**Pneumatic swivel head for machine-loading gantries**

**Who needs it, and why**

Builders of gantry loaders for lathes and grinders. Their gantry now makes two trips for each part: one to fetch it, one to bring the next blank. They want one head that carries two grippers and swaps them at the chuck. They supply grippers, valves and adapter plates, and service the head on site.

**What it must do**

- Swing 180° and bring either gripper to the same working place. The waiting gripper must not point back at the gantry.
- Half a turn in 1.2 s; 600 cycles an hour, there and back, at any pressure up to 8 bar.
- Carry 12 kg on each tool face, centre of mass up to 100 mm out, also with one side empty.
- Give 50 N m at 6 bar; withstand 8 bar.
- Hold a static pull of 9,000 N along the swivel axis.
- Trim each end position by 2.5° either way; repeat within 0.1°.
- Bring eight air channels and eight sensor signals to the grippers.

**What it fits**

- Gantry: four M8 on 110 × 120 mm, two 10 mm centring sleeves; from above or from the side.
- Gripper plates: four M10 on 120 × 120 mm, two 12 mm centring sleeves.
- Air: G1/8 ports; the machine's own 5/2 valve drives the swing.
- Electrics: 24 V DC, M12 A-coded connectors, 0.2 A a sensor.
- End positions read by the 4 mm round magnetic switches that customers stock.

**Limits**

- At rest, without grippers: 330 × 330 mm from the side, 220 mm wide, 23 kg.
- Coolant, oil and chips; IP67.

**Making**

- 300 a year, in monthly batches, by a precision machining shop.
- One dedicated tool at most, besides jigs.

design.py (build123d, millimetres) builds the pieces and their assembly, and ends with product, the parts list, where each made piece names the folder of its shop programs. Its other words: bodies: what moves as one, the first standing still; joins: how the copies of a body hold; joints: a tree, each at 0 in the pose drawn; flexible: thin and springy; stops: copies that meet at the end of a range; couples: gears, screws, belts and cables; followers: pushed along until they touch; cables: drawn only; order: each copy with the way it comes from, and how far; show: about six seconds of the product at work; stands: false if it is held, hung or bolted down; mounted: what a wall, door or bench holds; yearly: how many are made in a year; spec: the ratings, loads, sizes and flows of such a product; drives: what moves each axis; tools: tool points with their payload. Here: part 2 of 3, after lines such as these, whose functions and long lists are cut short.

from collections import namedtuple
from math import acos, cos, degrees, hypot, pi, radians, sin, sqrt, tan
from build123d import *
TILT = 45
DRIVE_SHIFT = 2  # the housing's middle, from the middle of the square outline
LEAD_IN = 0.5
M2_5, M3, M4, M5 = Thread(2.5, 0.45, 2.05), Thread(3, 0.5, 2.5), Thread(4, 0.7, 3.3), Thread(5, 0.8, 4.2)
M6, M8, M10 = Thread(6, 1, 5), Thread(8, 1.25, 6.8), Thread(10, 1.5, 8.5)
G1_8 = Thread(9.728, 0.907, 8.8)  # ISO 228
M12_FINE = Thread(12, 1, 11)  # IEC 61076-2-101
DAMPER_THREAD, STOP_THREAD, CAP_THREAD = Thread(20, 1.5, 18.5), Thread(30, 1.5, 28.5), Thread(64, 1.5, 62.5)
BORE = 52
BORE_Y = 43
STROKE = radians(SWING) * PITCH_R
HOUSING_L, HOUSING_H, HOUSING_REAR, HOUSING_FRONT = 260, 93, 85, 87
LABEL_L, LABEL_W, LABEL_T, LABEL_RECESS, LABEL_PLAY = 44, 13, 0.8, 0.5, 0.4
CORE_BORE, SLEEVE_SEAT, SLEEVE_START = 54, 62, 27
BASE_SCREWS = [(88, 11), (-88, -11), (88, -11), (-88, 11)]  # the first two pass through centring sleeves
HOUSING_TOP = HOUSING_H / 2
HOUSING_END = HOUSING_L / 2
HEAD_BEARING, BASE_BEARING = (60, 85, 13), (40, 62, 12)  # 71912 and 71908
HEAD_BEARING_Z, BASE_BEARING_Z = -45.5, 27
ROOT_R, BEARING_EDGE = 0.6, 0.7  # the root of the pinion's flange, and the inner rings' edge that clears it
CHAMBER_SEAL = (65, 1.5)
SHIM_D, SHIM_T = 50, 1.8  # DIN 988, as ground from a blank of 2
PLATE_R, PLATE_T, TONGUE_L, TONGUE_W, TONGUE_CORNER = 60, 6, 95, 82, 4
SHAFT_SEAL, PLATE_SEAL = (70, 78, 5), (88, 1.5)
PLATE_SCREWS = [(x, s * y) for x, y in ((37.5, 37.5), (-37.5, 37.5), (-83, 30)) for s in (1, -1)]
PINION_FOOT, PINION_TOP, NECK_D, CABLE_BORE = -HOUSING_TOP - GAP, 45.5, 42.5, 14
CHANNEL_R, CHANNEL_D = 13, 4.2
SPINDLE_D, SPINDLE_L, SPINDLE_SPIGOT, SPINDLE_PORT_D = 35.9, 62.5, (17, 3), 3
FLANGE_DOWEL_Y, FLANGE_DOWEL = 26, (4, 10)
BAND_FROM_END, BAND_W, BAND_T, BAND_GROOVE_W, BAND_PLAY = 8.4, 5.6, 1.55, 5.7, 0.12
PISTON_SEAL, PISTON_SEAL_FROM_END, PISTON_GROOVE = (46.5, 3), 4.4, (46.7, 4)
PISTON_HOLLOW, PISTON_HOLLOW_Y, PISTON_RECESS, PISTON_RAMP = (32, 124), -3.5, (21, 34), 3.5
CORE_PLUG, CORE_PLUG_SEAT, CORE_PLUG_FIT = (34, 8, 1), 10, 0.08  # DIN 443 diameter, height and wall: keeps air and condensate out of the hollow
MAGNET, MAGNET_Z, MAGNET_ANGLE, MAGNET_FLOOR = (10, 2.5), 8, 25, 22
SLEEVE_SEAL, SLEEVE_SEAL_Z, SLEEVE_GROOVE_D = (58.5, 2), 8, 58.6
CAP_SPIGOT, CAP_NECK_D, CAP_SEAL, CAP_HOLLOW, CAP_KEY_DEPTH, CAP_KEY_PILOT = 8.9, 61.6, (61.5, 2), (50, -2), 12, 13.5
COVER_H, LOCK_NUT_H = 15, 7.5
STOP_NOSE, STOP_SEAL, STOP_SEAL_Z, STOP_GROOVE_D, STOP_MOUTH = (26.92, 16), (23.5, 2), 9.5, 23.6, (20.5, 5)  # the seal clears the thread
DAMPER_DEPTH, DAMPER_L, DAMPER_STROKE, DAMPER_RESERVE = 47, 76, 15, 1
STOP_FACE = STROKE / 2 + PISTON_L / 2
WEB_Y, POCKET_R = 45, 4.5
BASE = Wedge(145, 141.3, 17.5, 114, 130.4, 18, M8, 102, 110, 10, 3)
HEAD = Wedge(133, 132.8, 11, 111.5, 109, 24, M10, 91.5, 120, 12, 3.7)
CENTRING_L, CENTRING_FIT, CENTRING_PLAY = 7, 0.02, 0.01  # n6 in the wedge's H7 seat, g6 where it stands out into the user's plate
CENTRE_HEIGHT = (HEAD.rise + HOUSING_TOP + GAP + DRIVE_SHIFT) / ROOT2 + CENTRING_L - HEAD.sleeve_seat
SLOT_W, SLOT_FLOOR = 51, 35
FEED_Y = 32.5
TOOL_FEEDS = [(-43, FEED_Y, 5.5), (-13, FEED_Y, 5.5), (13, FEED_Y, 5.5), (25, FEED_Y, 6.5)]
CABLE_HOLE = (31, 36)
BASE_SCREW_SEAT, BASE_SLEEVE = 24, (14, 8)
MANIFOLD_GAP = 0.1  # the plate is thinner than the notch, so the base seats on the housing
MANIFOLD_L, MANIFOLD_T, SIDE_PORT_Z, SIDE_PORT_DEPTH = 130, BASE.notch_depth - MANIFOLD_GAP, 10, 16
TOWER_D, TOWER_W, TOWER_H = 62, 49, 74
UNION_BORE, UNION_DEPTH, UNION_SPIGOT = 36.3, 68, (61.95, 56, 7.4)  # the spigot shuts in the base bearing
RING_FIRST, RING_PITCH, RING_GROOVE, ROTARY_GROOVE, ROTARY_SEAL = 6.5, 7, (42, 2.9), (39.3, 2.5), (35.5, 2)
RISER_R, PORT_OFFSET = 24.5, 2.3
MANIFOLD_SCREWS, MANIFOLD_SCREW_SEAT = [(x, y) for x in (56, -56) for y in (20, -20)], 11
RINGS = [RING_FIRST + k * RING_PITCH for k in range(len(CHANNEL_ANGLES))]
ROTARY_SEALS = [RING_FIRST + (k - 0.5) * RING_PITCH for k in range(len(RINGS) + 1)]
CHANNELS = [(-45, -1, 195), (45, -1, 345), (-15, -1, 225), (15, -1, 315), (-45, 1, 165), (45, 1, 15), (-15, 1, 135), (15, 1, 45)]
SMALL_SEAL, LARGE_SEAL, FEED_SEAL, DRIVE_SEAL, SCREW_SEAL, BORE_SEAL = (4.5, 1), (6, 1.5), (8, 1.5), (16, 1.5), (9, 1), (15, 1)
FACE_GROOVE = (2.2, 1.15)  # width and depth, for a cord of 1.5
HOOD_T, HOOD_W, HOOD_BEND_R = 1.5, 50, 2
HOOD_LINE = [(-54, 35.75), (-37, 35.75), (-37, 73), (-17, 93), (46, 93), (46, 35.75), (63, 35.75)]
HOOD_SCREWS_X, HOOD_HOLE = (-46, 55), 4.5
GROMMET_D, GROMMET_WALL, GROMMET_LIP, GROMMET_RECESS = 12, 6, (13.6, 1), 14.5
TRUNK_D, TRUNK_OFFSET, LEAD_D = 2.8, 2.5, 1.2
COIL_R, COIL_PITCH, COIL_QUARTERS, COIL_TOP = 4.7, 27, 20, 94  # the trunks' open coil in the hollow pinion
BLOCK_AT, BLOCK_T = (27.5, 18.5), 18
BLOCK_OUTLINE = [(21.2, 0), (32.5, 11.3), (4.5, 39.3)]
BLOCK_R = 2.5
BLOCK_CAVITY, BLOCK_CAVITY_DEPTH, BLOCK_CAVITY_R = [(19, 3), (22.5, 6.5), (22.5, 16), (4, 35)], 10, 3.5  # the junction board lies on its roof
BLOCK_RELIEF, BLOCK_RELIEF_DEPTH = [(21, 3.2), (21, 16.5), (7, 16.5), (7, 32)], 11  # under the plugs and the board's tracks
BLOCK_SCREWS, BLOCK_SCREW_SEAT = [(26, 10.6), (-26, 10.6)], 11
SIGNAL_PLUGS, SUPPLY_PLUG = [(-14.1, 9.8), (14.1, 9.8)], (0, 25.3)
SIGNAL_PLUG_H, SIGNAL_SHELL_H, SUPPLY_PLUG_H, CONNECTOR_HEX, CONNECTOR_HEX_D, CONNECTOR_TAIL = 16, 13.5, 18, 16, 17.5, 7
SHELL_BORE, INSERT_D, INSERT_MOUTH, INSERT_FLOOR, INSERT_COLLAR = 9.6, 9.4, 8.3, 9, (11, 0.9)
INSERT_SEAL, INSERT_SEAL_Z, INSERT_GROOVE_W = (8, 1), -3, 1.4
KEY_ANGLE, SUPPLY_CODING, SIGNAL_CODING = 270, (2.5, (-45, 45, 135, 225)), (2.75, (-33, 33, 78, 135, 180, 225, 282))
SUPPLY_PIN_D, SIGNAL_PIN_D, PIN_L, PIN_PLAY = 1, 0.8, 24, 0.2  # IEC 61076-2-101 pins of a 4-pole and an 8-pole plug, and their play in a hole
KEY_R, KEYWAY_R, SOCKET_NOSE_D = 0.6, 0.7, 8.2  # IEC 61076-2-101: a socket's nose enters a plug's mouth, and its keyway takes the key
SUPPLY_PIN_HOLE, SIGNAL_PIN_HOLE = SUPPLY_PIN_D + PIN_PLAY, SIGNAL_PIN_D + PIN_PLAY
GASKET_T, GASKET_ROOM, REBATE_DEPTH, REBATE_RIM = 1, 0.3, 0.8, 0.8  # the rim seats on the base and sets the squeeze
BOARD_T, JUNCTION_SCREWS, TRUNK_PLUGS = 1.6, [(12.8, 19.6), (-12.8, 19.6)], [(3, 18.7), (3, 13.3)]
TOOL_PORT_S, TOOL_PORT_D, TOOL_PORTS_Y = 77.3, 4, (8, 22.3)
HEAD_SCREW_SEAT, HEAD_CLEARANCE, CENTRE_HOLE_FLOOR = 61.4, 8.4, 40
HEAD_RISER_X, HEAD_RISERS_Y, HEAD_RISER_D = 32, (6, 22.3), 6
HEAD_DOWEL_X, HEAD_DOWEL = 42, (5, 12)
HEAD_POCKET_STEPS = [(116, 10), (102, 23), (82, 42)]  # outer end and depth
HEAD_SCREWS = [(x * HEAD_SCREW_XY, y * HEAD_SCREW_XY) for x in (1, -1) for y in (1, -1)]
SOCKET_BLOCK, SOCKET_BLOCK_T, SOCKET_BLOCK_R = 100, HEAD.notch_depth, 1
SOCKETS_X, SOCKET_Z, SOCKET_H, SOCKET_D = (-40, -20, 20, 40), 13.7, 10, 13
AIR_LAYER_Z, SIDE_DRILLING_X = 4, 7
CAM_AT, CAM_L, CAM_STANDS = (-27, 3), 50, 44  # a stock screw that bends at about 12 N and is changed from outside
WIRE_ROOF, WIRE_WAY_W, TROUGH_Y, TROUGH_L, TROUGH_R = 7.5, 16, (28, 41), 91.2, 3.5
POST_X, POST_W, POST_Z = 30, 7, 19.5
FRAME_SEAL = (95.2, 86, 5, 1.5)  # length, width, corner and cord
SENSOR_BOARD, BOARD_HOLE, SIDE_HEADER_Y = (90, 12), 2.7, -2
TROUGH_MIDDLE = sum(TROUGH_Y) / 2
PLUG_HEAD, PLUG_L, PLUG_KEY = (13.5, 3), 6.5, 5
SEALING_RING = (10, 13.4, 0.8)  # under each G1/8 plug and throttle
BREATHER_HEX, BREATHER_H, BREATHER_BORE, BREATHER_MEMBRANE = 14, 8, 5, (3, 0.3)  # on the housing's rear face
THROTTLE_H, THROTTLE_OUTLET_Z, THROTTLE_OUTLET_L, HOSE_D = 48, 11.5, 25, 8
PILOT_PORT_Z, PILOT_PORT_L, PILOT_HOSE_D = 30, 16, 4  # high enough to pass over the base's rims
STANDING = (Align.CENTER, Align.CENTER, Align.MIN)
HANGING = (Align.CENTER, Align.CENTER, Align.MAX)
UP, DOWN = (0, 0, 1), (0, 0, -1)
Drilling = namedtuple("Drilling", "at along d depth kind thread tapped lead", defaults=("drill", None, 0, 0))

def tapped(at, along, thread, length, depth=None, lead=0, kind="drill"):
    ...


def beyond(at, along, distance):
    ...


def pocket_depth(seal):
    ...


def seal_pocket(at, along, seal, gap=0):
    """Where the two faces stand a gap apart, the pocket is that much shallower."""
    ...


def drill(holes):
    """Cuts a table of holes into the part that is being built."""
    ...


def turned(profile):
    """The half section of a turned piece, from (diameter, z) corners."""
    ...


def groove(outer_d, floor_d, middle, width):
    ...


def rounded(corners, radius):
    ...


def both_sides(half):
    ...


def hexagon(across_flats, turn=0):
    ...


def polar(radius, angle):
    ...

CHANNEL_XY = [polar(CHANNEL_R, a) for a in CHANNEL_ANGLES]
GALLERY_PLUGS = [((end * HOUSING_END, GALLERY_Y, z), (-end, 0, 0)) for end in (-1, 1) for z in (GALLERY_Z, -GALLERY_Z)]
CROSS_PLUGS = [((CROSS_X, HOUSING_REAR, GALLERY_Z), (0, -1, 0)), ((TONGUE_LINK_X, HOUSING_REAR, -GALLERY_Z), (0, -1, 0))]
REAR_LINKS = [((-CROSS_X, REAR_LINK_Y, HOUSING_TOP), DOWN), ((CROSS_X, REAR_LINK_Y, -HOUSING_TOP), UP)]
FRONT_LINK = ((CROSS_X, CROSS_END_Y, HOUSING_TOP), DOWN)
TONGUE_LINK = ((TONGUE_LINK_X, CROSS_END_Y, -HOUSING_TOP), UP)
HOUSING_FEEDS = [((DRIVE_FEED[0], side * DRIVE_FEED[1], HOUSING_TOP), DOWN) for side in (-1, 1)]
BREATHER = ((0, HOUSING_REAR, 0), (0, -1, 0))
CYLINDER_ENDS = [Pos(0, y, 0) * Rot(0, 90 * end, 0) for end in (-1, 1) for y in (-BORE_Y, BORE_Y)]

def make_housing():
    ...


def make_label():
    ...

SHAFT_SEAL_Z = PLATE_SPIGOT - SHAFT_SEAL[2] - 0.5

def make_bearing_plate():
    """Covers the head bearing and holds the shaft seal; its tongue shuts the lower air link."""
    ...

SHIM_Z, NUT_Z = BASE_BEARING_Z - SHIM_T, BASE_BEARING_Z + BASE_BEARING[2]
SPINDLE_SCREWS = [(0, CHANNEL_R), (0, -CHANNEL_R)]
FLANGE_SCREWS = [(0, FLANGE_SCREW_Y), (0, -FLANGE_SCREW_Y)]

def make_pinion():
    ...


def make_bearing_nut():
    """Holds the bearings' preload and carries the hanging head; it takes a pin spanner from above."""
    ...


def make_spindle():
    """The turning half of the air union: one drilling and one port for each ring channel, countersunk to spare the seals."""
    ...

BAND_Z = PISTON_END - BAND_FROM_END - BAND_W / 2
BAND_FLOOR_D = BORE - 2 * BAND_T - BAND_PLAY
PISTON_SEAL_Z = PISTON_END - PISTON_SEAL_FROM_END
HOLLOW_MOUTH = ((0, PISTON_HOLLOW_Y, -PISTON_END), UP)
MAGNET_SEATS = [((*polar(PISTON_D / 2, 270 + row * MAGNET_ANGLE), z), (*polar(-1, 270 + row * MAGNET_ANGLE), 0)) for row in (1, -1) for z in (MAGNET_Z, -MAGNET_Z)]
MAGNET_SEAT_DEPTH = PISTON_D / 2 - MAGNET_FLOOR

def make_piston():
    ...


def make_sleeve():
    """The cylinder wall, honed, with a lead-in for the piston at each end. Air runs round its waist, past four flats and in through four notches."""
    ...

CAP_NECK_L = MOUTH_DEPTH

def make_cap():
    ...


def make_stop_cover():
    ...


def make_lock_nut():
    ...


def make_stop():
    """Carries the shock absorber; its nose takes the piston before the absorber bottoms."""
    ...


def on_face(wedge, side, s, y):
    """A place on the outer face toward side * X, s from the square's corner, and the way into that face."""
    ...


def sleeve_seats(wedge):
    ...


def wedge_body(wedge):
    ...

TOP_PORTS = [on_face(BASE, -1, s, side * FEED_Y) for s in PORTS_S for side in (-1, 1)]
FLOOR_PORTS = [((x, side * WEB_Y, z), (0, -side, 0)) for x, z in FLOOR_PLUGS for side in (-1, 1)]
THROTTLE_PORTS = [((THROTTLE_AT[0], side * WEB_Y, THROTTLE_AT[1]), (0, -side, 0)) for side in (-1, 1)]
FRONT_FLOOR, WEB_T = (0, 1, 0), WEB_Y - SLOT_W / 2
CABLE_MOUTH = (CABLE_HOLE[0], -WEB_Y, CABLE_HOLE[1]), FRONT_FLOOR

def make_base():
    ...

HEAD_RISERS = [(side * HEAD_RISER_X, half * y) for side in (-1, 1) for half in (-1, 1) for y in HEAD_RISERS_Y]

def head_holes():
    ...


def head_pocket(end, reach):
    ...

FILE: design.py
def make_head():
    with BuildPart() as head:
        add(wedge_body(HEAD))
        for end in (1, -1):
            for reach, depth in HEAD_POCKET_STEPS:
                extrude(head_pocket(end, reach), amount=depth, mode=Mode.SUBTRACT)
        drill(head_holes())
    return head.part

# ---------------------------------------------------------------- air distributor


SIDE_PORTS = [((x, side * WEB_Y, SIDE_PORT_Z), (0, -side, 0)) for x, side, _ in CHANNELS]
FEED_X = dict(zip(sorted({x for x, _, _ in CHANNELS}), (x for x, _, _ in TOOL_FEEDS)))  # of the feed that serves each side port
MANIFOLD_FEEDS = [((FEED_X[x], side * FEED_Y, MANIFOLD_T), DOWN) for x, side, _ in CHANNELS]


def distributor_holes():
    holes = [Drilling((x, y, MANIFOLD_T), DOWN, 6.6, MANIFOLD_T + 0.5) for x, y in MANIFOLD_SCREWS]
    holes += [Drilling((x, y, MANIFOLD_T), DOWN, 11, MANIFOLD_T - MANIFOLD_SCREW_SEAT, "flat") for x, y in MANIFOLD_SCREWS]
    for (x, side, angle), ring, port, feed in zip(CHANNELS, RINGS, SIDE_PORTS, MANIFOLD_FEEDS):
        riser_x, riser_y = polar(RISER_R, angle)
        outer, in_plate, end = abs(x) > RISER_R, ring < MANIFOLD_T, x / abs(x)
        level = ring if in_plate else SIDE_PORT_Z
        holes += [tapped(*port, G1_8, 8, SIDE_PORT_DEPTH, LEAD_IN, "flat"), Drilling(*feed, 4, MANIFOLD_T - SIDE_PORT_Z + 1), seal_pocket(*feed, FEED_SEAL, MANIFOLD_GAP)]
        # The last feed lies aside, so that its riser passes the base's cable hole
        if abs(FEED_X[x] - x) > PORT_OFFSET:
            holes.append(tapped((end * MANIFOLD_L / 2, side * FEED_Y, SIDE_PORT_Z), (-end, 0, 0), M5, 6, MANIFOLD_L / 2 - abs(FEED_X[x]) + 2, kind="flat"))
        # From the side port inward
        offset = max(-PORT_OFFSET, min(PORT_OFFSET, level - SIDE_PORT_Z)) * 0.9
        start = (x if outer else x + end * PORT_OFFSET * 0.9, side * (WEB_Y - SIDE_PORT_DEPTH), SIDE_PORT_Z + offset)
        holes.append(Drilling(start, port[1], 4, abs(start[1] - riser_y) + 0.5, "deep"))
        if outer:
            reach = sqrt((RING_GROOVE[0] / 2) ** 2 - riser_y ** 2) if in_plate else abs(riser_x) + 0.3
            holes.append(tapped((end * MANIFOLD_L / 2, riser_y, level), (-end, 0, 0), M5, 6, MANIFOLD_L / 2 - reach, kind="flat"))
        # Up the tower, and in to the ring channel
        if not in_plate:
            holes.append(tapped((riser_x, riser_y, 0), UP, M5, 5.5, ring + 2.5, kind="deep"))
            holes.append(tapped((*polar(TOWER_D / 2, angle), ring), (*polar(-1, angle), 0), M4, TOWER_D / 2 - RISER_R, (TOWER_D - RING_GROOVE[0]) / 2 + 0.3, kind="deep"))
    return holes


def tower_outline():
    with BuildSketch() as outline:
        Circle(TOWER_D / 2)
        Rectangle(2 * TOWER_D, TOWER_W, mode=Mode.INTERSECT)
    return outline.sketch


def manifold_outline():
    with BuildSketch() as outline:
        RectangleRounded(MANIFOLD_L, 2 * WEB_Y, 0.8)
    return outline.sketch


def make_distributor():
    """The fixed half of the air union: eight ring channels between nine seals."""
    spigot_d, spigot_bore, spigot_l = UNION_SPIGOT
    with BuildPart() as distributor:
        extrude(manifold_outline(), amount=MANIFOLD_T)
        chamfer(distributor.edges().group_by(Axis.Z)[-1], LEAD_IN)
        extrude(tower_outline(), amount=TOWER_H)
        revolve(turned([(spigot_bore, 0), (spigot_bore, -spigot_l), (spigot_d - 2 * LEAD_IN, -spigot_l), (spigot_d, LEAD_IN - spigot_l), (spigot_d, 0)]), Axis.Z)
        revolve(turned([(0, 0), (UNION_BORE + 2 * LEAD_IN, 0), (UNION_BORE, LEAD_IN), (UNION_BORE, UNION_DEPTH), (GROMMET_D, UNION_DEPTH),
                        (GROMMET_D, TOWER_H), (0, TOWER_H)]), Axis.Z, mode=Mode.SUBTRACT)
        for levels, (d, width) in ((RINGS, RING_GROOVE), (ROTARY_SEALS, ROTARY_GROOVE)):
            for z in levels:
                revolve(groove(d, 0, z, width), Axis.Z, mode=Mode.SUBTRACT)
        drill(distributor_holes())
    return distributor.part


def make_cable_cover():
    with BuildPart() as cover:
        with BuildSketch(Plane.XZ):
            with BuildLine():
                FilletPolyline(HOOD_LINE, radius=HOOD_BEND_R + HOOD_T / 2)
            trace(line_width=HOOD_T)
        extrude(amount=HOOD_W / 2, both=True)
        drill([Drilling((x, 0, SLOT_FLOOR), UP, HOOD_HOLE, HOOD_T) for x in HOOD_SCREWS_X])
    return cover.part

# ---------------------------------------------------------------- socket block and electrics


SOCKET_SIDE = SOCKET_BLOCK / 2
SOCKETS = [((x, side * SOCKET_SIDE, SOCKET_Z), (0, -side, 0)) for side in (1, -1) for x in SOCKETS_X]
SOCKET_SIDE_PLUGS = [((x, side * SOCKET_SIDE, AIR_LAYER_Z), (0, -side, 0)) for side in (1, -1) for x in (SIDE_DRILLING_X, -SIDE_DRILLING_X)]
INNER_CHANNEL, OUTER_CHANNEL = CHANNEL_XY[0], CHANNEL_XY[2]
BOARD_SCREWS = [(x, side * TROUGH_MIDDLE) for side in (1, -1) for x in (POST_X, -POST_X)]


def socket_block_holes():
    bottom = SOCKET_BLOCK_T
    return [
        *[Drilling((x, y, 0), UP, 4, AIR_LAYER_Z + 1, "flat") for x, y in CHANNEL_XY],
        *[Drilling((x, y, 0), UP, 4.5, WIRE_ROOF + 0.5) for x, y in FLANGE_SCREWS],
        *[tapped(at, way, M4, 6, SOCKET_SIDE - OUTER_CHANNEL[1] + 0.3) for at, way in SOCKET_SIDE_PLUGS],
        *[tapped((end * SOCKET_SIDE, half * y, AIR_LAYER_Z), (-end, 0, 0), M5, 6, SOCKET_SIDE - x + 0.3, kind="flat")
          for end in (1, -1) for half in (1, -1) for x, y in (INNER_CHANNEL, (SIDE_DRILLING_X, HEAD_RISERS_Y[1]))],
        *[Drilling((x, y, bottom), DOWN, HEAD_RISER_D, bottom - AIR_LAYER_Z + 0.7) for x, y in HEAD_RISERS],
        *[Drilling((x, y, 0), UP, HEAD_CLEARANCE, bottom + 0.5) for x, y in HEAD_SCREWS],
        *[Drilling((0, y, 0), UP, FLANGE_DOWEL[0] + 0.02, FLANGE_DOWEL[1] / 2 + 0.3, "ream", lead=0.3) for y in (FLANGE_DOWEL_Y, -FLANGE_DOWEL_Y)],
        *[Drilling((x, 0, bottom), DOWN, HEAD_DOWEL[0], HEAD_DOWEL[1] / 2, "ream", lead=0.3) for x in (HEAD_DOWEL_X, -HEAD_DOWEL_X)],
        *[tapped(at, way, M12_FINE, 13, 14.5, kind="flat") for at, way in SOCKETS],
        *[tapped((x, y, POST_Z), DOWN, M2_5, 6) for x, y in BOARD_SCREWS],
        tapped((CAM_AT[0], SOCKET_SIDE, CAM_AT[1]), (0, -1, 0), M3, 8),
        *[seal_pocket((x, y, bottom), DOWN, LARGE_SEAL) for x, y in HEAD_RISERS],
        *[seal_pocket((x, y, bottom), DOWN, SCREW_SEAL) for x, y in HEAD_SCREWS],
        Drilling((0, 0, 0), UP, GROMMET_RECESS, WIRE_ROOF - GROMMET_WALL, "flat"),
        Drilling((0, 0, 0), UP, GROMMET_D, WIRE_ROOF + 0.5),
    ]


def wire_room(posts):
    """Two troughs behind the sockets and the way between them; deeper down, four posts carry the boards."""
    with BuildSketch() as room:
        Rectangle(WIRE_WAY_W, 2 * TROUGH_MIDDLE)
        with GridLocations(0, 2 * TROUGH_MIDDLE, 1, 2):
            Rectangle(TROUGH_L, TROUGH_Y[1] - TROUGH_Y[0])
        if posts:
            with GridLocations(2 * POST_X, 0, 2, 1):
                Rectangle(POST_W, SOCKET_BLOCK, mode=Mode.SUBTRACT)
        fillet(room.vertices(), TROUGH_R)
    return room.sketch


def frame_line(grow=0):
    length, width, corner, _ = FRAME_SEAL
    with BuildSketch() as outline:
        RectangleRounded(length + 2 * grow, width + 2 * grow, corner + grow)
    return outline.sketch


def socket_block_outline():
    with BuildSketch() as outline:
        RectangleRounded(SOCKET_BLOCK, SOCKET_BLOCK, SOCKET_BLOCK_R)
    return outline.sketch


def make_socket_block():
    """Leads the eight channels out to the head's risers, and holds the eight sensor sockets."""
    underside = Plane.XY.offset(SOCKET_BLOCK_T)
    with BuildPart() as block:
        extrude(socket_block_outline(), amount=SOCKET_BLOCK_T)
        chamfer([e for f in block.faces().filter_by(Axis.Z) for e in f.edges()], LEAD_IN)
        extrude(underside * wire_room(False), amount=SOCKET_BLOCK_T - POST_Z, dir=DOWN, mode=Mode.SUBTRACT)
        extrude(underside * wire_room(True), amount=SOCKET_BLOCK_T - WIRE_ROOF, dir=DOWN, mode=Mode.SUBTRACT)
        with BuildSketch(underside):
            add(frame_line(FACE_GROOVE[0] / 2))
            add(frame_line(-FACE_GROOVE[0] / 2), mode=Mode.SUBTRACT)
        extrude(amount=-FACE_GROOVE[1], mode=Mode.SUBTRACT)
        drill(socket_block_holes())
    return block.part


def block_outline(inset=0):
    with BuildSketch() as outline:
        add(rounded(both_sides(BLOCK_OUTLINE), BLOCK_R))
        if inset:
            offset(amount=-inset)
    return outline.sketch


def block_cavity():
    return rounded(both_sides(BLOCK_CAVITY), BLOCK_CAVITY_R)


def block_relief():
    return rounded(both_sides(BLOCK_RELIEF), BLOCK_CAVITY_R)


def connector_block_holes():
    wall = BLOCK_T - BLOCK_RELIEF_DEPTH
    return [*[tapped((x, y, BLOCK_T), DOWN, M12_FINE, wall + 2, wall + 2.5) for x, y in (*SIGNAL_PLUGS, SUPPLY_PLUG)],
            *[tapped((x, y, BLOCK_CAVITY_DEPTH), UP, M2_5, 5.2) for x, y in JUNCTION_SCREWS],
            *[Drilling((x, y, BLOCK_T), DOWN, 3.4, BLOCK_T + 0.5) for x, y in BLOCK_SCREWS],
            *[Drilling((x, y, BLOCK_T), DOWN, 6, BLOCK_T - BLOCK_SCREW_SEAT, "flat") for x, y in BLOCK_SCREWS]]


def make_connector_block():
    with BuildPart() as block:
        extrude(block_outline(), amount=BLOCK_T, dir=UP)
        chamfer(block.edges().group_by(Axis.Z)[-1], LEAD_IN)
        extrude(block_outline(REBATE_RIM), amount=REBATE_DEPTH, dir=UP, mode=Mode.SUBTRACT)
        extrude(block_cavity(), amount=BLOCK_CAVITY_DEPTH, dir=UP, mode=Mode.SUBTRACT)
        extrude(block_relief(), amount=BLOCK_RELIEF_DEPTH, dir=UP, mode=Mode.SUBTRACT)
        drill(connector_block_holes())
    return block.part


def make_gasket():
    with BuildPart() as gasket:
        with BuildSketch():
            add(block_outline(REBATE_RIM + GASKET_ROOM))
            add(block_cavity(), mode=Mode.SUBTRACT)
            with Locations(BLOCK_SCREWS):
                Circle(1.7, mode=Mode.SUBTRACT)
        extrude(amount=GASKET_T, dir=UP)
    return gasket.part


SUPPLY_PINS = [polar(SUPPLY_CODING[0], KEY_ANGLE + a) for a in SUPPLY_CODING[1]]
SIGNAL_PINS = [polar(SIGNAL_CODING[0], KEY_ANGLE + a) for a in SIGNAL_CODING[1]] + [(0, 0)]
SIGNAL_CONTACTS = [[(x + dx, y + dy) for dx, dy in SIGNAL_PINS] for x, y in SIGNAL_PLUGS]
SUPPLY_CONTACTS = [(SUPPLY_PLUG[0] + dx, SUPPLY_PLUG[1] + dy) for dx, dy in SUPPLY_PINS]
# The junction board lies face down, so its X runs against the block's.
JUNCTION_HEADERS = [(-x, y) for x, y in TRUNK_PLUGS]


def junction_outline():
    with BuildSketch() as outline:
        add(block_cavity())
        offset(amount=-0.7)
    return outline.sketch


def make_junction_board():
    with BuildPart() as board:
        with BuildSketch():
            add(junction_outline())
            with Locations([(-x, y) for pins in SIGNAL_CONTACTS for x, y in pins]):
                Circle(SIGNAL_PIN_HOLE / 2, mode=Mode.SUBTRACT)
            with Locations([(-x, y) for x, y in SUPPLY_CONTACTS]):
                Circle(SUPPLY_PIN_HOLE / 2, mode=Mode.SUBTRACT)
            with Locations(JUNCTION_SCREWS):
                Circle(BOARD_HOLE / 2, mode=Mode.SUBTRACT)
        extrude(amount=BOARD_T, dir=UP)
    return board.part


def sensor_board_outline():
    with BuildSketch() as outline:
        RectangleRounded(*SENSOR_BOARD, TROUGH_R)
    return outline.sketch


def make_sensor_board():
    with BuildPart() as board:
        extrude(sensor_board_outline(), amount=BOARD_T)
        with GridLocations(2 * POST_X, 0, 2, 1):
            Hole(BOARD_HOLE / 2)
    return board.part

# ---------------------------------------------------------------- bought parts


def make_ring(bore, outside, width):
    with BuildPart() as ring:
        Cylinder(outside / 2, width, align=STANDING)
        Hole(bore / 2)
    return ring.part


def make_bearing_ring(bearing, outer):
    bore, outside, width = bearing
    wall = 0.3 * (outside - bore)
    with BuildPart() as ring:
        if outer:  # with the balls and their cage
            revolve(turned([(outside, 0.3), (outside, width - 0.3), (outside - 0.6, width), (outside - wall, width), (outside - wall, width - 1),
                            (bore + wall + 0.1, width - 1), (bore + wall + 0.1, 1), (outside - wall, 1), (outside - wall, 0), (outside - 0.6, 0)]), Axis.Z)
        else:
            revolve(turned([(bore, BEARING_EDGE), (bore, width - BEARING_EDGE), (bore + 2 * BEARING_EDGE, width), (bore + wall, width),
                            (bore + wall, 0), (bore + 2 * BEARING_EDGE, 0)]), Axis.Z)
    return ring.part


def make_o_ring(bore, cord):
    with BuildPart() as ring:
        Torus((bore + cord) / 2, cord / 2)
    return ring.part


def make_frame_seal():
    path = frame_line().wire()
    with BuildPart() as seal:
        with BuildSketch(Plane(path @ 0, z_dir=path % 0)):
            Circle(FRAME_SEAL[3] / 2)
        sweep(path=path)
    return seal.part


def make_shaft_seal():
    """Fitted with its open side toward the head, so that water and coolant press the lip onto its track."""
    bore, outside, width = SHAFT_SEAL
    with BuildPart() as seal:
        revolve(turned([(outside + 0.2, 0), (outside + 0.2, width), (outside - 2.4, width), (outside - 2.4, 1.2), (bore + 3, 1.2),
                        (bore + 2, width - 1), (bore - 0.4, width - 1.5), (bore + 1, 0)]), Axis.Z)
    return seal.part


def make_guide_band():
    with BuildPart() as band:
        Cylinder(BAND_FLOOR_D / 2 + BAND_T, BAND_W)
        Hole(BAND_FLOOR_D / 2)
        with Locations((BORE / 2, 0, 0)):
            Box(4 * BAND_T, 1.5, 3 * BAND_W, rotation=(30, 0, 0), mode=Mode.SUBTRACT)
    return band.part


def make_core_plug():
    d, height, wall = CORE_PLUG
    outside = d + CORE_PLUG_FIT
    with BuildPart() as plug:
        revolve(turned([(0, 0), (outside - wall, 0), (outside, wall / 2), (outside, height), (d - 2 * wall, height), (d - 2 * wall, wall), (0, wall)]), Axis.Z)
    return plug.part


DAMPER_ROD_D, DAMPER_BUTTON, DAMPER_CHAMBER = 6, (10, 3), (13, 40, 6)  # diameter, floor and the rod's piston


def make_damper_body():
    chamber_d, floor, piston_l = DAMPER_CHAMBER
    with BuildPart() as body:
        revolve(turned([(0, 0), (17, 0), (17, 4), (DAMPER_THREAD.d, 5.5), (DAMPER_THREAD.d, DAMPER_L - 5), (0, DAMPER_L - 5)]), Axis.Z)
        extrude(hexagon(12), amount=DAMPER_L)
        drill([Drilling((0, 0, floor), UP, chamber_d, DAMPER_STROKE + piston_l), Drilling((0, 0, floor), UP, DAMPER_ROD_D + 0.1, DAMPER_L)])
    return body.part


def make_damper_rod():
    """As it lies in its body when pushed right in."""
    chamber_d, floor, piston_l = DAMPER_CHAMBER
    tip = DAMPER_DEPTH + PISTON_RECESS[1] - DAMPER_RESERVE
    with BuildPart() as rod:
        revolve(turned([(0, floor), (chamber_d - 0.1, floor), (chamber_d - 0.1, floor + piston_l), (DAMPER_ROD_D, floor + piston_l),
                        (DAMPER_ROD_D, tip - DAMPER_BUTTON[1]), (DAMPER_BUTTON[0], tip - DAMPER_BUTTON[1]), (DAMPER_BUTTON[0], tip), (0, tip)]), Axis.Z)
    return rod.part


def make_cap_screw(thread, length):
    head, key = {3: (5.5, 2.5), 4: (7, 3), 5: (8.5, 4), 6: (10, 5), 8: (13, 6), 10: (16, 8)}[thread.d]
    with BuildPart() as screw:
        Cylinder(head / 2, thread.d, align=STANDING)
        Cylinder(thread.d / 2, length, align=HANGING)
        chamfer(screw.edges().group_by(Axis.Z)[0] + screw.edges().group_by(Axis.Z)[-1], thread.d / 12)
        extrude(Plane.XY.offset(thread.d) * hexagon(key), amount=-0.55 * thread.d, mode=Mode.SUBTRACT)
    return screw.part


def make_set_screw(thread, length):
    with BuildPart() as screw:
        Cylinder(thread.d / 2, length, align=HANGING)
        chamfer(screw.edges().group_by(Axis.Z)[0], 0.12 * thread.d)
        extrude(hexagon(thread.d / 2), amount=-0.39 * length, mode=Mode.SUBTRACT)
    return screw.part


def make_headed_screw(head, thread, length, key):
    """A countersunk, button or pan head screw, from its head's half section."""
    with BuildPart() as screw:
        revolve(turned([(0, head[0][1]), *head, (thread.d, thread.pitch / 2 - length), (thread.d - thread.pitch, -length), (0, -length)]), Axis.Z)
        extrude(Plane.XY.offset(head[0][1]) * hexagon(key), amount=-0.4 * thread.d, mode=Mode.SUBTRACT)
    return screw.part


def make_nut(thread, across_flats, height):
    with BuildPart() as nut:
        extrude(hexagon(across_flats), amount=height)
        Hole(thread.d / 2)
    return nut.part


def make_pin(d, length, edge=0.1):
    with BuildPart() as pin:
        Cylinder(d / 2, length, align=STANDING)
        chamfer(pin.edges().filter_by(GeomType.CIRCLE), edge)
    return pin.part


def make_centring_sleeve(d, length, seat=0):
    """Tight over the depth of its seat, and a slip fit beyond."""
    tight, free, bore = d + CENTRING_FIT, d - CENTRING_PLAY, d - 3.7
    foot = [(tight - 1.2, 0), (tight, 1), (tight, seat), (free, seat)] if seat else [(free - 1.2, 0), (free, 1)]
    with BuildPart() as sleeve:
        revolve(turned([(bore, 0), *foot, (free, length - 1), (free - 1.2, length), (bore, length)]), Axis.Z)
    return sleeve.part


PIPE_STUD = [(0, -PLUG_L), (G1_8.d, -PLUG_L), (G1_8.d, SEALING_RING[2])]


def make_screw_plug():
    with BuildPart() as plug:
        revolve(turned([*PIPE_STUD, (PLUG_HEAD[0], SEALING_RING[2]), PLUG_HEAD, (0, PLUG_HEAD[1])]), Axis.Z)
        fillet(plug.edges().group_by(Axis.Z)[-1], 0.5)
        extrude(Plane.XY.offset(PLUG_HEAD[1]) * hexagon(PLUG_KEY), amount=-4.5, mode=Mode.SUBTRACT)
    return plug.part


def make_breather():
    """Air leaves through a membrane and the windows in the hexagon; water stays out."""
    level, thickness = BREATHER_MEMBRANE
    with BuildPart() as breather:
        revolve(turned([*PIPE_STUD, (0, SEALING_RING[2])]), Axis.Z)
        extrude(Plane.XY.offset(SEALING_RING[2]) * hexagon(BREATHER_HEX), amount=BREATHER_H - SEALING_RING[2])
        drill([Drilling((0, 0, -PLUG_L), UP, BREATHER_BORE, PLUG_L + level), Drilling((0, 0, level + thickness), UP, BREATHER_BORE, 3),
               Drilling((0, -BREATHER_HEX, level + 2), (0, 1, 0), 2, 2 * BREATHER_HEX)])
    return breather.part


OUTLET = Plane((0, 0, THROTTLE_OUTLET_Z), z_dir=(1, 0, 0))
PILOT_PORT, HAND_VENT = Plane((0, 0, PILOT_PORT_Z), z_dir=(1, 0, 0)), Plane((0, 0, PILOT_PORT_Z), z_dir=(-1, 0, 0))
COLLET = (10.5, 6)


def make_release_ring():
    with BuildPart() as ring:
        Cylinder(6.5, 3, align=STANDING)
        Cylinder(COLLET[0] / 2, COLLET[1], align=HANGING)
        Hole(HOSE_D / 2)
    return ring.part


def make_throttle():
    """A banjo elbow with a one-way needle valve and a pilot-operated check valve. Both hoses come in along X; the hand vent's button is opposite."""
    neck = THROTTLE_H - 5
    with BuildPart() as throttle:
        revolve(turned([*PIPE_STUD, (14, SEALING_RING[2]), (14, 3), (18, 3), (18, neck - 3), (13, neck - 1.5), (12, neck - 1.5), (12, neck), (0, neck)]), Axis.Z)
        with BuildSketch(Plane.XY.offset(neck)):
            add(hexagon(14))
            Circle(7.7, mode=Mode.INTERSECT)
        extrude(amount=THROTTLE_H - neck)
        with BuildSketch(OUTLET):
            Circle(6.3)
        extrude(amount=THROTTLE_OUTLET_L - 3)
        with BuildSketch(PILOT_PORT):
            Circle(4.3)
        extrude(amount=PILOT_PORT_L)
        with BuildSketch(HAND_VENT):
            Circle(2.5)
        extrude(amount=10.5)
        drill([Drilling((0, 0, -PLUG_L), UP, 5, PLUG_L + THROTTLE_OUTLET_Z + 3), Drilling(OUTLET.origin, (1, 0, 0), 4.5, THROTTLE_OUTLET_L),
               Drilling(beyond(OUTLET.origin, (1, 0, 0), 9), (1, 0, 0), HOSE_D, THROTTLE_OUTLET_L), Drilling((0, 0, THROTTLE_H), DOWN, 7, 2),
               Drilling(beyond(OUTLET.origin, (1, 0, 0), THROTTLE_OUTLET_L - 3), (-1, 0, 0), *COLLET),
               Drilling(beyond(PILOT_PORT.origin, (1, 0, 0), PILOT_PORT_L), (-1, 0, 0), PILOT_HOSE_D, 8)])
        with Locations((0, 0, THROTTLE_H - 2)):
            Box(6, 1, 1.5, align=HANGING, mode=Mode.SUBTRACT)
    return throttle.part


def connector_shell(barrel_d, bore, height, washer=0):
    """With a washer, a groove parts it from the hexagon."""
    with BuildPart() as shell:
        with BuildSketch(Plane.XY.offset(washer)):
            add(hexagon(CONNECTOR_HEX, 15))
            Circle(CONNECTOR_HEX_D / 2, mode=Mode.INTERSECT)
        extrude(amount=3)
        if washer:
            Cylinder(CONNECTOR_HEX_D / 2 + 0.3, washer / 2, align=STANDING)
        Cylinder(barrel_d / 2, height, align=STANDING)
        chamfer(shell.edges().group_by(Axis.Z)[-1], 0.3)
        Cylinder(M12_FINE.d / 2, CONNECTOR_TAIL, align=HANGING)
        drill([Drilling((0, 0, -CONNECTOR_TAIL), UP, bore, CONNECTOR_TAIL + height, lead=0.3)])
    return shell.part


def make_plug_insert(height, pins, pin_d):
    """The contact carrier of an M12 plug, with its key. Its collar stands on the board, behind the shell."""
    foot, (collar_d, collar_t) = BLOCK_CAVITY_DEPTH - BLOCK_T, INSERT_COLLAR
    with BuildPart() as insert:
        revolve(turned([(0, foot), (collar_d, foot), (collar_d, foot + collar_t), (INSERT_D, foot + collar_t), (INSERT_D, height), (0, height)]), Axis.Z)
        revolve(groove(SHELL_BORE, INSERT_SEAL[0], INSERT_SEAL_Z, INSERT_GROOVE_W), Axis.Z, mode=Mode.SUBTRACT)
        with BuildSketch(Plane.XY.offset(INSERT_FLOOR)):
            Circle(INSERT_MOUTH / 2)
            with Locations(polar(INSERT_MOUTH / 2, KEY_ANGLE)):
                Circle(KEY_R, mode=Mode.SUBTRACT)
        extrude(amount=height, mode=Mode.SUBTRACT)
        with Locations(pins):
            Hole(pin_d / 2)
    return insert.part


def make_socket_insert():
    """The contact carrier of an M12 socket, with its keyway."""
    floor, top = 2, SOCKET_H - 0.5
    with BuildPart() as insert:
        revolve(turned([(0, -CONNECTOR_TAIL), (10.8, -CONNECTOR_TAIL), (10.8, floor), (SOCKET_NOSE_D, floor), (SOCKET_NOSE_D, top), (0, top)]), Axis.Z)
        with BuildSketch(Plane.XY.offset(floor)):
            with Locations(polar(INSERT_MOUTH / 2, KEY_ANGLE)):
                Circle(KEYWAY_R)
        extrude(amount=top - floor, mode=Mode.SUBTRACT)
        drill([Drilling((x, y, SOCKET_H), DOWN, SUPPLY_PIN_HOLE, 7) for x, y in (*SUPPLY_PINS, (0, 0))])
    return insert.part


SIDE_HEADER, TOP_HEADER = (6, 2.9), (4.2, 5.5)  # JST SH with its plug: depth and height


def make_header(poles, size):
    with BuildPart() as header:
        Box(poles + 2, *size, align=STANDING)
    return header.part


def make_grommet():
    """As fitted: snapped into a wall, with a lip on each side, and tight on both trunks."""
    lip_d, lip_t = GROMMET_LIP
    with BuildPart() as grommet:
        revolve(turned([(0, -lip_t), (GROMMET_D - 0.4, -lip_t), (lip_d, 0), (GROMMET_D, 0), (GROMMET_D, GROMMET_WALL), (lip_d, GROMMET_WALL),
                        (GROMMET_D - 0.4, GROMMET_WALL + lip_t), (0, GROMMET_WALL + lip_t)]), Axis.Z)
        with GridLocations(2 * TRUNK_OFFSET, 0, 2, 1):
            Hole(TRUNK_D / 2)
    return grommet.part

# ---------------------------------------------------------------- where things lie


def at_mouth(at, along, out=0):
    """The place of what is screwed or laid into a hole: Z points out of it."""
    return Location(Plane(beyond(at, along, -out), z_dir=-Vector(along)))


def plugged(holes, thread):
    return [(hole.at, hole.along) for hole in holes if hole.thread == thread]


def seal_in(at, along, seal, gap=0):
    return at_mouth(at, along, gap - pocket_depth(seal) / 2)


DRIVE = Pos(0, 0, CENTRE_HEIGHT) * Rot(0, TILT, 0) * Pos(0, 0, -DRIVE_SHIFT)
ON_BASE = DRIVE * Pos(0, 0, HOUSING_TOP)
ON_HEAD = DRIVE * Pos(0, 0, PINION_FOOT) * Rot(180, 0, 0)
ON_PLATE = DRIVE * Pos(0, 0, -HOUSING_TOP)
ON_SPINDLE = DRIVE * Pos(0, 0, PINION_TOP)
ON_BLOCK = ON_BASE * Location(Plane.XZ.offset(WEB_Y)) * Pos(*BLOCK_AT)
ON_JUNCTION = ON_BLOCK * Pos(0, 0, BLOCK_CAVITY_DEPTH) * Rot(0, 180, 0)
ON_BOARDS = [ON_HEAD * Rot(0, 0, turn) * Pos(0, TROUGH_MIDDLE, POST_Z + BOARD_T) * Rot(0, 180, 0) for turn in (0, 180)]
ON_PISTONS = [DRIVE * Pos(end * STROKE / 2, -end * BORE_Y, 0) * Rot(0, 90, 0) * Rot(0, 0, turn) for end, turn in ((1, 0), (-1, 180))]
ON_SLEEVES = [DRIVE * end * Pos(0, 0, SLEEVE_START) * Rot(0, 0, 45) for end in CYLINDER_ENDS]
ON_CAPS = [DRIVE * end * Pos(0, 0, HOUSING_END) for end in CYLINDER_ENDS]
ON_STOPS = [DRIVE * end * Pos(0, 0, STOP_FACE) * Rot(0, 0, 90) for end in CYLINDER_ENDS[2:]]
ON_DAMPERS = [place * Pos(0, 0, DAMPER_DEPTH) * Rot(180, 0, 0) for place in ON_STOPS]
ON_THROTTLES = [ON_BASE * Location(Plane(at, x_dir=(-1, 0, -1), z_dir=-Vector(way))) for at, way in THROTTLE_PORTS]
ON_SOCKETS = [ON_HEAD * at_mouth(*socket) for socket in SOCKETS]
ON_CAM = ON_HEAD * Location(Plane((CAM_AT[0], SOCKET_SIDE, CAM_AT[1]), x_dir=(1, 0, 0), z_dir=(0, 1, 0)))

if __name__ == "__main__":
    piston, sleeve, cap, cover, stop, lock_nut = make_piston(), make_sleeve(), make_cap(), make_stop_cover(), make_stop(), make_lock_nut()
    small_seal, large_seal, cap_seal = make_o_ring(*SMALL_SEAL), make_o_ring(*LARGE_SEAL), make_o_ring(*CAP_SEAL)
    plug, plug_m4, plug_m5, grommet = make_screw_plug(), make_set_screw(M4, 4), make_set_screw(M5, 4), make_grommet()
    sealing_ring = make_ring(*SEALING_RING)
    band, damper_body, damper_rod, sensor_board = make_guide_band(), make_damper_body(), make_damper_rod(), make_sensor_board()
    socket, socket_insert = connector_shell(SOCKET_D, 10.8, SOCKET_H), make_socket_insert()
    signal_contact, supply_contact = make_pin(SIGNAL_PIN_D, PIN_L), make_pin(SUPPLY_PIN_D, PIN_L)
    plate_screw = make_headed_screw([(11.2, 0), (M5.d, -3.1)], M5, 14, 3)
    hood_screw = make_headed_screw([(3.1, 2.2), (6.9, 0.9), (7.6, 0.3), (7.6, 0), (M4.d, 0)], M4, 8, 2.5)
    board_screw = make_headed_screw([(2.9, 2.1), (5, 0.9), (5, 0), (M2_5.d, 0)], M2_5, 6, 1.5)
    assembly = Compound(children=[
        DRIVE * make_housing(),  # Housing-1
        ON_BASE * make_base(),  # Base-1
        ON_HEAD * make_head(),  # Head-1
        ON_BASE * make_distributor(),  # Air distributor-1
        ON_HEAD * make_socket_block(),  # Socket block-1
        ON_PLATE * make_bearing_plate(),  # Bearing plate-1
        DRIVE * make_pinion(),  # Pinion-1

        DRIVE * Pos(0, 0, NUT_Z) * make_bearing_nut(),  # Bearing nut-1
        ON_SPINDLE * make_spindle(),  # Union spindle-1
        *[place * piston for place in ON_PISTONS],  # Rack piston
        *[place * sleeve for place in ON_SLEEVES],  # Cylinder sleeve
        *[place * cap for place in ON_CAPS[:2]],  # Domed cap
        *[place * cover for place in ON_CAPS[2:]],  # Stop cover
        *[place * stop for place in ON_STOPS],  # End stop
        *[place * Pos(0, 0, COVER_H) * lock_nut for place in ON_CAPS[2:]],  # Lock nut
        ON_BLOCK * make_connector_block(),  # Connector block-1
        ON_BLOCK * Pos(0, 0, (REBATE_DEPTH - GASKET_T) / 2) * make_gasket(),  # Block gasket-1
        ON_BASE * make_cable_cover(),  # Cable cover-1
        DRIVE * Location(Plane.XZ.offset(HOUSING_FRONT - LABEL_RECESS)) * make_label(),  # Label-1
        ON_JUNCTION * make_junction_board(),  # Junction board-1
        *[place * sensor_board for place in ON_BOARDS],  # Sensor board
        DRIVE * Pos(0, 0, HEAD_BEARING_Z) * make_bearing_ring(HEAD_BEARING, True),  # Head bearing outer ring-1
        DRIVE * Pos(0, 0, HEAD_BEARING_Z) * make_bearing_ring(HEAD_BEARING, False),  # Head bearing inner ring-1
        DRIVE * Pos(0, 0, BASE_BEARING_Z) * make_bearing_ring(BASE_BEARING, True),  # Base bearing outer ring-1
        DRIVE * Pos(0, 0, BASE_BEARING_Z) * make_bearing_ring(BASE_BEARING, False),  # Base bearing inner ring-1
        DRIVE * Pos(0, 0, SHIM_Z) * make_ring(BASE_BEARING[0] + 0.1, SHIM_D, SHIM_T),  # Preload shim-1
        ON_BASE * Pos(0, 0, -FACE_GROOVE[1] / 2) * make_o_ring(*CHAMBER_SEAL),  # Chamber seal-1
        ON_PLATE * Pos(0, 0, -FACE_GROOVE[1] / 2) * make_o_ring(*PLATE_SEAL),  # Plate seal-1
        ON_PLATE * Pos(0, 0, SHAFT_SEAL_Z + SHAFT_SEAL[2]) * Rot(180, 0, 0) * make_shaft_seal(),  # Shaft seal-1
        *[place * damper_body for place in ON_DAMPERS],  # Shock absorber
        *[place * Pos(0, 0, out) * damper_rod for place, out in zip(ON_DAMPERS, (DAMPER_RESERVE, DAMPER_STROKE))],  # Absorber rod
        *[place * Pos(0, 0, end * BAND_Z) * band for place in ON_PISTONS for end in (1, -1)],  # Guide band
        *[place * Pos(0, 0, end * PISTON_SEAL_Z) * make_o_ring(*PISTON_SEAL) for place in ON_PISTONS for end in (1, -1)],  # Piston seal
        *[place * at_mouth(*HOLLOW_MOUTH, -CORE_PLUG_SEAT) * make_core_plug() for place in ON_PISTONS],  # Piston plug
        *[ON_PISTONS[0] * at_mouth(*seat, -MAGNET_SEAT_DEPTH) * make_pin(*MAGNET, 0.2) for seat in MAGNET_SEATS],  # Magnet
        *[place * Pos(0, 0, SLEEVE_SEAL_Z) * make_o_ring(*SLEEVE_SEAL) for place in ON_SLEEVES],  # Sleeve seal
        *[place * Pos(0, 0, -CAP_NECK_L / 2) * cap_seal for place in ON_CAPS],  # Cap seal
        *[place * Pos(0, 0, STOP_SEAL_Z) * make_o_ring(*STOP_SEAL) for place in ON_STOPS],  # Stop seal
        *[ON_BASE * Pos(0, 0, z) * make_o_ring(*ROTARY_SEAL) for z in ROTARY_SEALS],  # Rotary seal
        *[DRIVE * seal_in(*mouth, DRIVE_SEAL) * make_o_ring(*DRIVE_SEAL) for mouth in HOUSING_FEEDS],  # Drive air seal
        DRIVE * seal_in(*TONGUE_LINK, LARGE_SEAL) * large_seal,  # Link air seal-1
        *[ON_BASE * seal_in(*mouth, FEED_SEAL, MANIFOLD_GAP) * make_o_ring(*FEED_SEAL) for mouth in MANIFOLD_FEEDS],  # Distributor air seal
        *[ON_SPINDLE * seal_in((x, y, 0), DOWN, SMALL_SEAL) * small_seal for x, y in CHANNEL_XY],  # Spindle air seal
        *[ON_HEAD * seal_in((x, y, 0), DOWN, SMALL_SEAL) * small_seal for x, y in CHANNEL_XY],  # Flange air seal
        *[ON_HEAD * seal_in((x, y, 0), DOWN, SMALL_SEAL) * small_seal for x, y in FLANGE_SCREWS],  # Flange screw seal
        *[ON_HEAD * seal_in((x, y, SOCKET_BLOCK_T), DOWN, LARGE_SEAL) * large_seal for x, y in HEAD_RISERS],  # Head air seal
        *[ON_HEAD * seal_in((x, y, SOCKET_BLOCK_T), DOWN, SCREW_SEAL) * make_o_ring(*SCREW_SEAL) for x, y in HEAD_SCREWS],  # Head screw seal
        ON_HEAD * seal_in((0, 0, 0), DOWN, BORE_SEAL) * make_o_ring(*BORE_SEAL),  # Cable bore seal-1
        *[ON_BLOCK * Pos(x, y, BLOCK_T + INSERT_SEAL_Z) * make_o_ring(*INSERT_SEAL) for x, y in (*SIGNAL_PLUGS, SUPPLY_PLUG)],  # Insert seal
        ON_HEAD * Pos(0, 0, SOCKET_BLOCK_T - FACE_GROOVE[1] / 2) * make_frame_seal(),  # Wiring seal-1
        *[DRIVE * at_mouth(*mouth) * plug for mouth in (*GALLERY_PLUGS, *CROSS_PLUGS)],  # Gallery plug
        *[ON_BASE * at_mouth(*mouth) * plug for mouth in SIDE_PORTS],  # Side port plug
        *[DRIVE * at_mouth(*mouth) * sealing_ring for mouth in (*GALLERY_PLUGS, *CROSS_PLUGS)],  # Gallery plug seal
        *[ON_BASE * at_mouth(*mouth) * sealing_ring for mouth in SIDE_PORTS],  # Side port seal
        *[place * sealing_ring for place in ON_THROTTLES],  # Throttle seal
        DRIVE * at_mouth(*BREATHER) * make_breather(),  # Breather-1
        DRIVE * at_mouth(*BREATHER) * sealing_ring,  # Breather seal-1
        *[DRIVE * at_mouth(*mouth) * make_set_screw(M8, 5) for mouth in REAR_LINKS],  # Rear link plug
        DRIVE * at_mouth(*FRONT_LINK) * make_set_screw(M6, 5),  # Front link plug-1
        *[ON_BASE * at_mouth(*mouth) * plug_m4 for mouth in (*TOP_PORTS, *FLOOR_PORTS)],  # Base plug
        *[ON_BASE * at_mouth(*mouth) * plug_m5 for mouth in plugged(distributor_holes(), M5)],  # Distributor plug
        *[ON_BASE * at_mouth(*mouth) * plug_m4 for mouth in plugged(distributor_holes(), M4)],  # Tower plug
        *[ON_HEAD * at_mouth(*mouth) * plug_m5 for mouth in plugged(socket_block_holes(), M5)],  # Block end plug
        *[ON_HEAD * at_mouth(*mouth) * plug_m4 for mouth in SOCKET_SIDE_PLUGS],  # Block side plug
        *[place * make_throttle() for place in ON_THROTTLES],  # Throttle
        *[place * Location(OUTLET.offset(THROTTLE_OUTLET_L - 3)) * make_release_ring() for place in ON_THROTTLES],  # Release ring
        *[ON_BASE * Pos(x, y, BASE_SCREW_SEAT) * make_cap_screw(M10, 45) for x, y in BASE_SCREWS],  # Base screw
        *[ON_BASE * Pos(x, y, MANIFOLD_SCREW_SEAT) * make_cap_screw(M6, 25) for x, y in MANIFOLD_SCREWS],  # Distributor screw
        *[ON_SPINDLE * Pos(x, y, SPINDLE_L) * make_cap_screw(M5, 70) for x, y in SPINDLE_SCREWS],  # Spindle screw
        *[ON_HEAD * Pos(x, y, WIRE_ROOF) * make_cap_screw(M4, 16) for x, y in FLANGE_SCREWS],  # Flange screw
        *[ON_HEAD * Pos(x, y, HEAD_SCREW_SEAT + 1.6) * make_cap_screw(M8, 75) for x, y in HEAD_SCREWS],  # Head screw
        *[ON_HEAD * Pos(x, y, HEAD_SCREW_SEAT) * make_ring(8.4, 16, 1.6) for x, y in HEAD_SCREWS],  # Head washer
        *[ON_PLATE * at_mouth((x, y, -PLATE_T), UP, 5.75 - 5.6 - 0.3) * plate_screw for x, y in PLATE_SCREWS],  # Plate screw
        *[ON_BLOCK * Pos(x, y, BLOCK_SCREW_SEAT) * make_cap_screw(M3, 16) for x, y in BLOCK_SCREWS],  # Block screw
        *[ON_BASE * Pos(x, 0, SLOT_FLOOR + HOOD_T) * hood_screw for x in HOOD_SCREWS_X],  # Cover screw
        *[ON_HEAD * Pos(x, y, POST_Z + BOARD_T) * board_screw for x, y in BOARD_SCREWS],  # Board screw
        *[ON_JUNCTION * Pos(x, y, BOARD_T) * board_screw for x, y in JUNCTION_SCREWS],  # Junction screw
        ON_CAM * Pos(0, 0, CAM_STANDS) * make_cap_screw(M3, CAM_L),  # Switching pin-1
        ON_CAM * make_nut(M3, 5.5, 2.4),  # Switching pin nut-1
        *[ON_HEAD * Pos(0, y, -FLANGE_DOWEL[1] / 2) * make_pin(*FLANGE_DOWEL, 0.4) for y in (FLANGE_DOWEL_Y, -FLANGE_DOWEL_Y)],  # Flange dowel
        *[ON_HEAD * Pos(x, 0, SOCKET_BLOCK_T - HEAD_DOWEL[1] / 2) * make_pin(*HEAD_DOWEL, 0.5) for x in (HEAD_DOWEL_X, -HEAD_DOWEL_X)],  # Head dowel
        *[ON_BASE * Pos(x, y, -BASE_SLEEVE[1] / 2) * make_centring_sleeve(*BASE_SLEEVE) for x, y in BASE_SCREWS[:2]],  # Housing centring sleeve
        *[ON_BASE * at_mouth(*seat, -BASE.sleeve_seat) * make_centring_sleeve(BASE.sleeve_d, CENTRING_L, BASE.sleeve_seat) for seat in sleeve_seats(BASE)],  # Base centring sleeve
        *[ON_HEAD * at_mouth(*seat, -HEAD.sleeve_seat) * make_centring_sleeve(HEAD.sleeve_d, CENTRING_L, HEAD.sleeve_seat) for seat in sleeve_seats(HEAD)],  # Tool centring sleeve
        *[place * socket for place in ON_SOCKETS],  # Sensor socket
        *[place * socket_insert for place in ON_SOCKETS],  # Socket insert
        *[ON_BLOCK * Pos(x, y, BLOCK_T) * connector_shell(M12_FINE.d, SHELL_BORE, SIGNAL_SHELL_H) for x, y in SIGNAL_PLUGS],  # Signal plug
        *[ON_BLOCK * Pos(x, y, BLOCK_T) * make_plug_insert(SIGNAL_PLUG_H, SIGNAL_PINS, SIGNAL_PIN_D) for x, y in SIGNAL_PLUGS],  # Signal insert
        *[ON_BLOCK * Pos(x, y, BLOCK_CAVITY_DEPTH - BOARD_T - 1) * signal_contact for pins in SIGNAL_CONTACTS for x, y in pins],  # Signal contact
        ON_BLOCK * Pos(*SUPPLY_PLUG, BLOCK_T) * connector_shell(M12_FINE.d, SHELL_BORE, SUPPLY_PLUG_H, 1.5),  # Supply plug-1
        ON_BLOCK * Pos(*SUPPLY_PLUG, BLOCK_T) * make_plug_insert(SUPPLY_PLUG_H, SUPPLY_PINS, SUPPLY_PIN_D),  # Supply insert-1
        *[ON_BLOCK * Pos(x, y, BLOCK_CAVITY_DEPTH - BOARD_T - 1) * supply_contact for x, y in SUPPLY_CONTACTS],  # Supply contact
        *[place * Pos(x, SIDE_HEADER_Y, BOARD_T) * make_header(3, SIDE_HEADER) for place in ON_BOARDS for x in SOCKETS_X],  # Sensor header
        *[place * Pos(0, SIDE_HEADER_Y, BOARD_T) * make_header(6, SIDE_HEADER) for place in ON_BOARDS],  # Trunk header
        *[ON_JUNCTION * Pos(x, y, BOARD_T) * make_header(6, TOP_HEADER) for x, y in JUNCTION_HEADERS],  # Junction header
        ON_BASE * Pos(0, 0, UNION_DEPTH) * grommet,  # Cable grommet-1
        ON_BASE * Location(Plane(beyond(*CABLE_MOUTH, WEB_T - GROMMET_WALL), x_dir=UP, z_dir=FRONT_FLOOR)) * grommet,  # Cable grommet-2
        ON_HEAD * Pos(0, 0, WIRE_ROOF - GROMMET_WALL) * Rot(0, 0, 90) * grommet,  # Cable grommet-3
    ])

# ---------------------------------------------------------------- the product


def copies(name, last, first=1):
    return [f"{name}-{k}" for k in range(first, last + 1)]


def point(frame, *place):
    return [round(v, 3) for v in (frame * Pos(*place)).position]


def way(frame, *direction):
    return [round(v, 5) for v in ((frame * Pos(*direction)).position - frame.position).normalized()]


def put(names, frame, direction, travel):
    return {"put": [names] if isinstance(names, str) else names, "from": way(frame, *direction), "travel": travel}


def put_each(name, frame, mouths, travel=12):
    """One step for each direction in which a row of plugs or sleeves goes in."""
    steps = {}
    for k, (_, along) in enumerate(mouths, 1):
        steps.setdefault(tuple(round(-v, 5) for v in along), []).append(f"{name}-{k}")
    return [put(names, frame, direction, travel) for direction, names in steps.items()]


def group(name, first, *steps):
    return {"group": name, "steps": [{"put": [first]}, *steps]}


def made(folder, material, finish, *threads):
    return {"folder": folder, "material": material, "finish": finish, **({"threads": list(threads)} if threads else {})}


def threaded(male, thread, start, end):
    return {"male": male, "d": thread.d, "pitch": thread.pitch, "from": list(start), "to": list(end)}


def unit(name, material, finish, grams, *threads):
    return {"bought": name, "material": material, "finish": finish, "grams": grams, **({"threads": list(threads)} if threads else {})}


def o_ring(size):
    return {"bought": f"ORING {size[0]:g}x{size[1]:g}", "material": "rubber NBR"}


def through(body, frame, *stations):
    return [[body, point(frame, *place), way(frame, *direction)] for place, direction in stations]


def coil(side):
    """A station at each quarter turn, from the spindle down to the flange."""
    for k in range(1, COIL_QUARTERS + 1):
        angle = 90 * (k + 1 - side)
        yield (*polar(COIL_R, angle), COIL_TOP - (k - 1) * COIL_PITCH / 4), (*polar(2 * pi * COIL_R, angle + 90), -COIL_PITCH)


def trunk(side):
    """Six cores from the junction board, over the tower and in an open coil down the hollow pinion to one sensor board.
    As drawn the coil is wound a quarter turn tighter than it was set, so it is relaxed at mid swing."""
    x, z, offset = CABLE_HOLE[0], CABLE_HOLE[1] + side * TRUNK_OFFSET, side * TRUNK_OFFSET
    fall, top, bend = 36 - 2 * side, 87.5 - 2 * side, 11
    level, turns = POST_Z - SIDE_HEADER[1] / 2, list(coil(side))
    return {"d": TRUNK_D, "finish": "black rubber", "through": [
        *through("frame", ON_JUNCTION, ((*JUNCTION_HEADERS[side < 0], BOARD_T + TOP_HEADER[1]), UP)),
        *through("frame", ON_BASE, ((x, -SLOT_W / 2 - GROMMET_WALL, z), (0, 1, 0)), ((x, GROMMET_LIP[1] - SLOT_W / 2, z), (0, 1, 0)),
                 ((fall, 0, z + 2 * bend), UP), ((fall, 0, top - bend), UP), ((fall - bend, 0, top), (-1, 0, 0)),
                 ((offset + bend, 0, top), (-1, 0, 0)), ((offset, 0, top - bend), DOWN), ((offset, 0, UNION_DEPTH - 2), DOWN)),
        *through("frame", DRIVE, *turns[:COIL_QUARTERS // 2]), *through("head", DRIVE, *turns[COIL_QUARTERS // 2:]),
        *through("head", ON_HEAD, ((0, -offset, -2), UP), ((0, -offset, level - bend + 0.5), UP),
                 ((0, -offset - side * (bend - 0.5), level), (0, -side, 0)), ((0, -side * (TROUGH_MIDDLE + SIDE_HEADER_Y - SIDE_HEADER[0] / 2), level), (0, -side, 0)))]}


def sensor_lead(x, side):
    inward = (0, -side, 0)
    return {"d": LEAD_D, "finish": "black rubber", "through": through(
        "head", ON_HEAD, ((x, side * (SOCKET_SIDE - CONNECTOR_TAIL), SOCKET_Z + 2.5), inward),
        ((x, side * (TROUGH_MIDDLE + SIDE_HEADER_Y + SIDE_HEADER[0] / 2), POST_Z - SIDE_HEADER[1] / 2), inward))}


def air(inlet, outlet, bore):
    return {"of": "air", "bar": RATED_BAR, "in": inlet, "out": outlet, "bore": bore}


def tool_port(angle):
    """The port on a tool face that the pinion's channel at this angle feeds."""
    x, y = polar(CHANNEL_R, -angle)
    return on_face(HEAD, x / abs(x), TOOL_PORT_S, TOOL_PORTS_Y[abs(y) > abs(x)] * y / abs(y))


def piston_group(k):
    pair, place = (2 * k, 2 * k - 1), ON_PISTONS[k - 1]
    return group(f"piston {k}", f"Rack piston-{k}",
                 *[put(f"{name}-{n}", place, (0, 0, end), 20) for name in ("Guide band", "Piston seal") for n, end in zip(pair, (-1, 1))],
                 put(f"Piston plug-{k}", place, DOWN, 15), *(put_each("Magnet", place, MAGNET_SEATS) if k == 1 else ()))


def piston_body(k):
    return [f"Rack piston-{k}", f"Piston plug-{k}", *[c for name in ("Guide band", "Piston seal") for c in copies(name, 2 * k, 2 * k - 1)]]


ALUMINIUM, STEEL, STAINLESS = "aluminium 6061-T6", "alloy steel 42CrMo4", "stainless steel 420"
OLIVE, BLACK, NICKEL = "#958a66 anodised aluminium", "#262626 anodised aluminium", "nickel"
CAP_MALE = threaded(True, CAP_THREAD, (0, 0, -CAP_NECK_L), (0, 0, -CAP_SPIGOT))
G1_8_MALE = threaded(True, G1_8, (0, 0, 0), (0, 0, -PLUG_L))
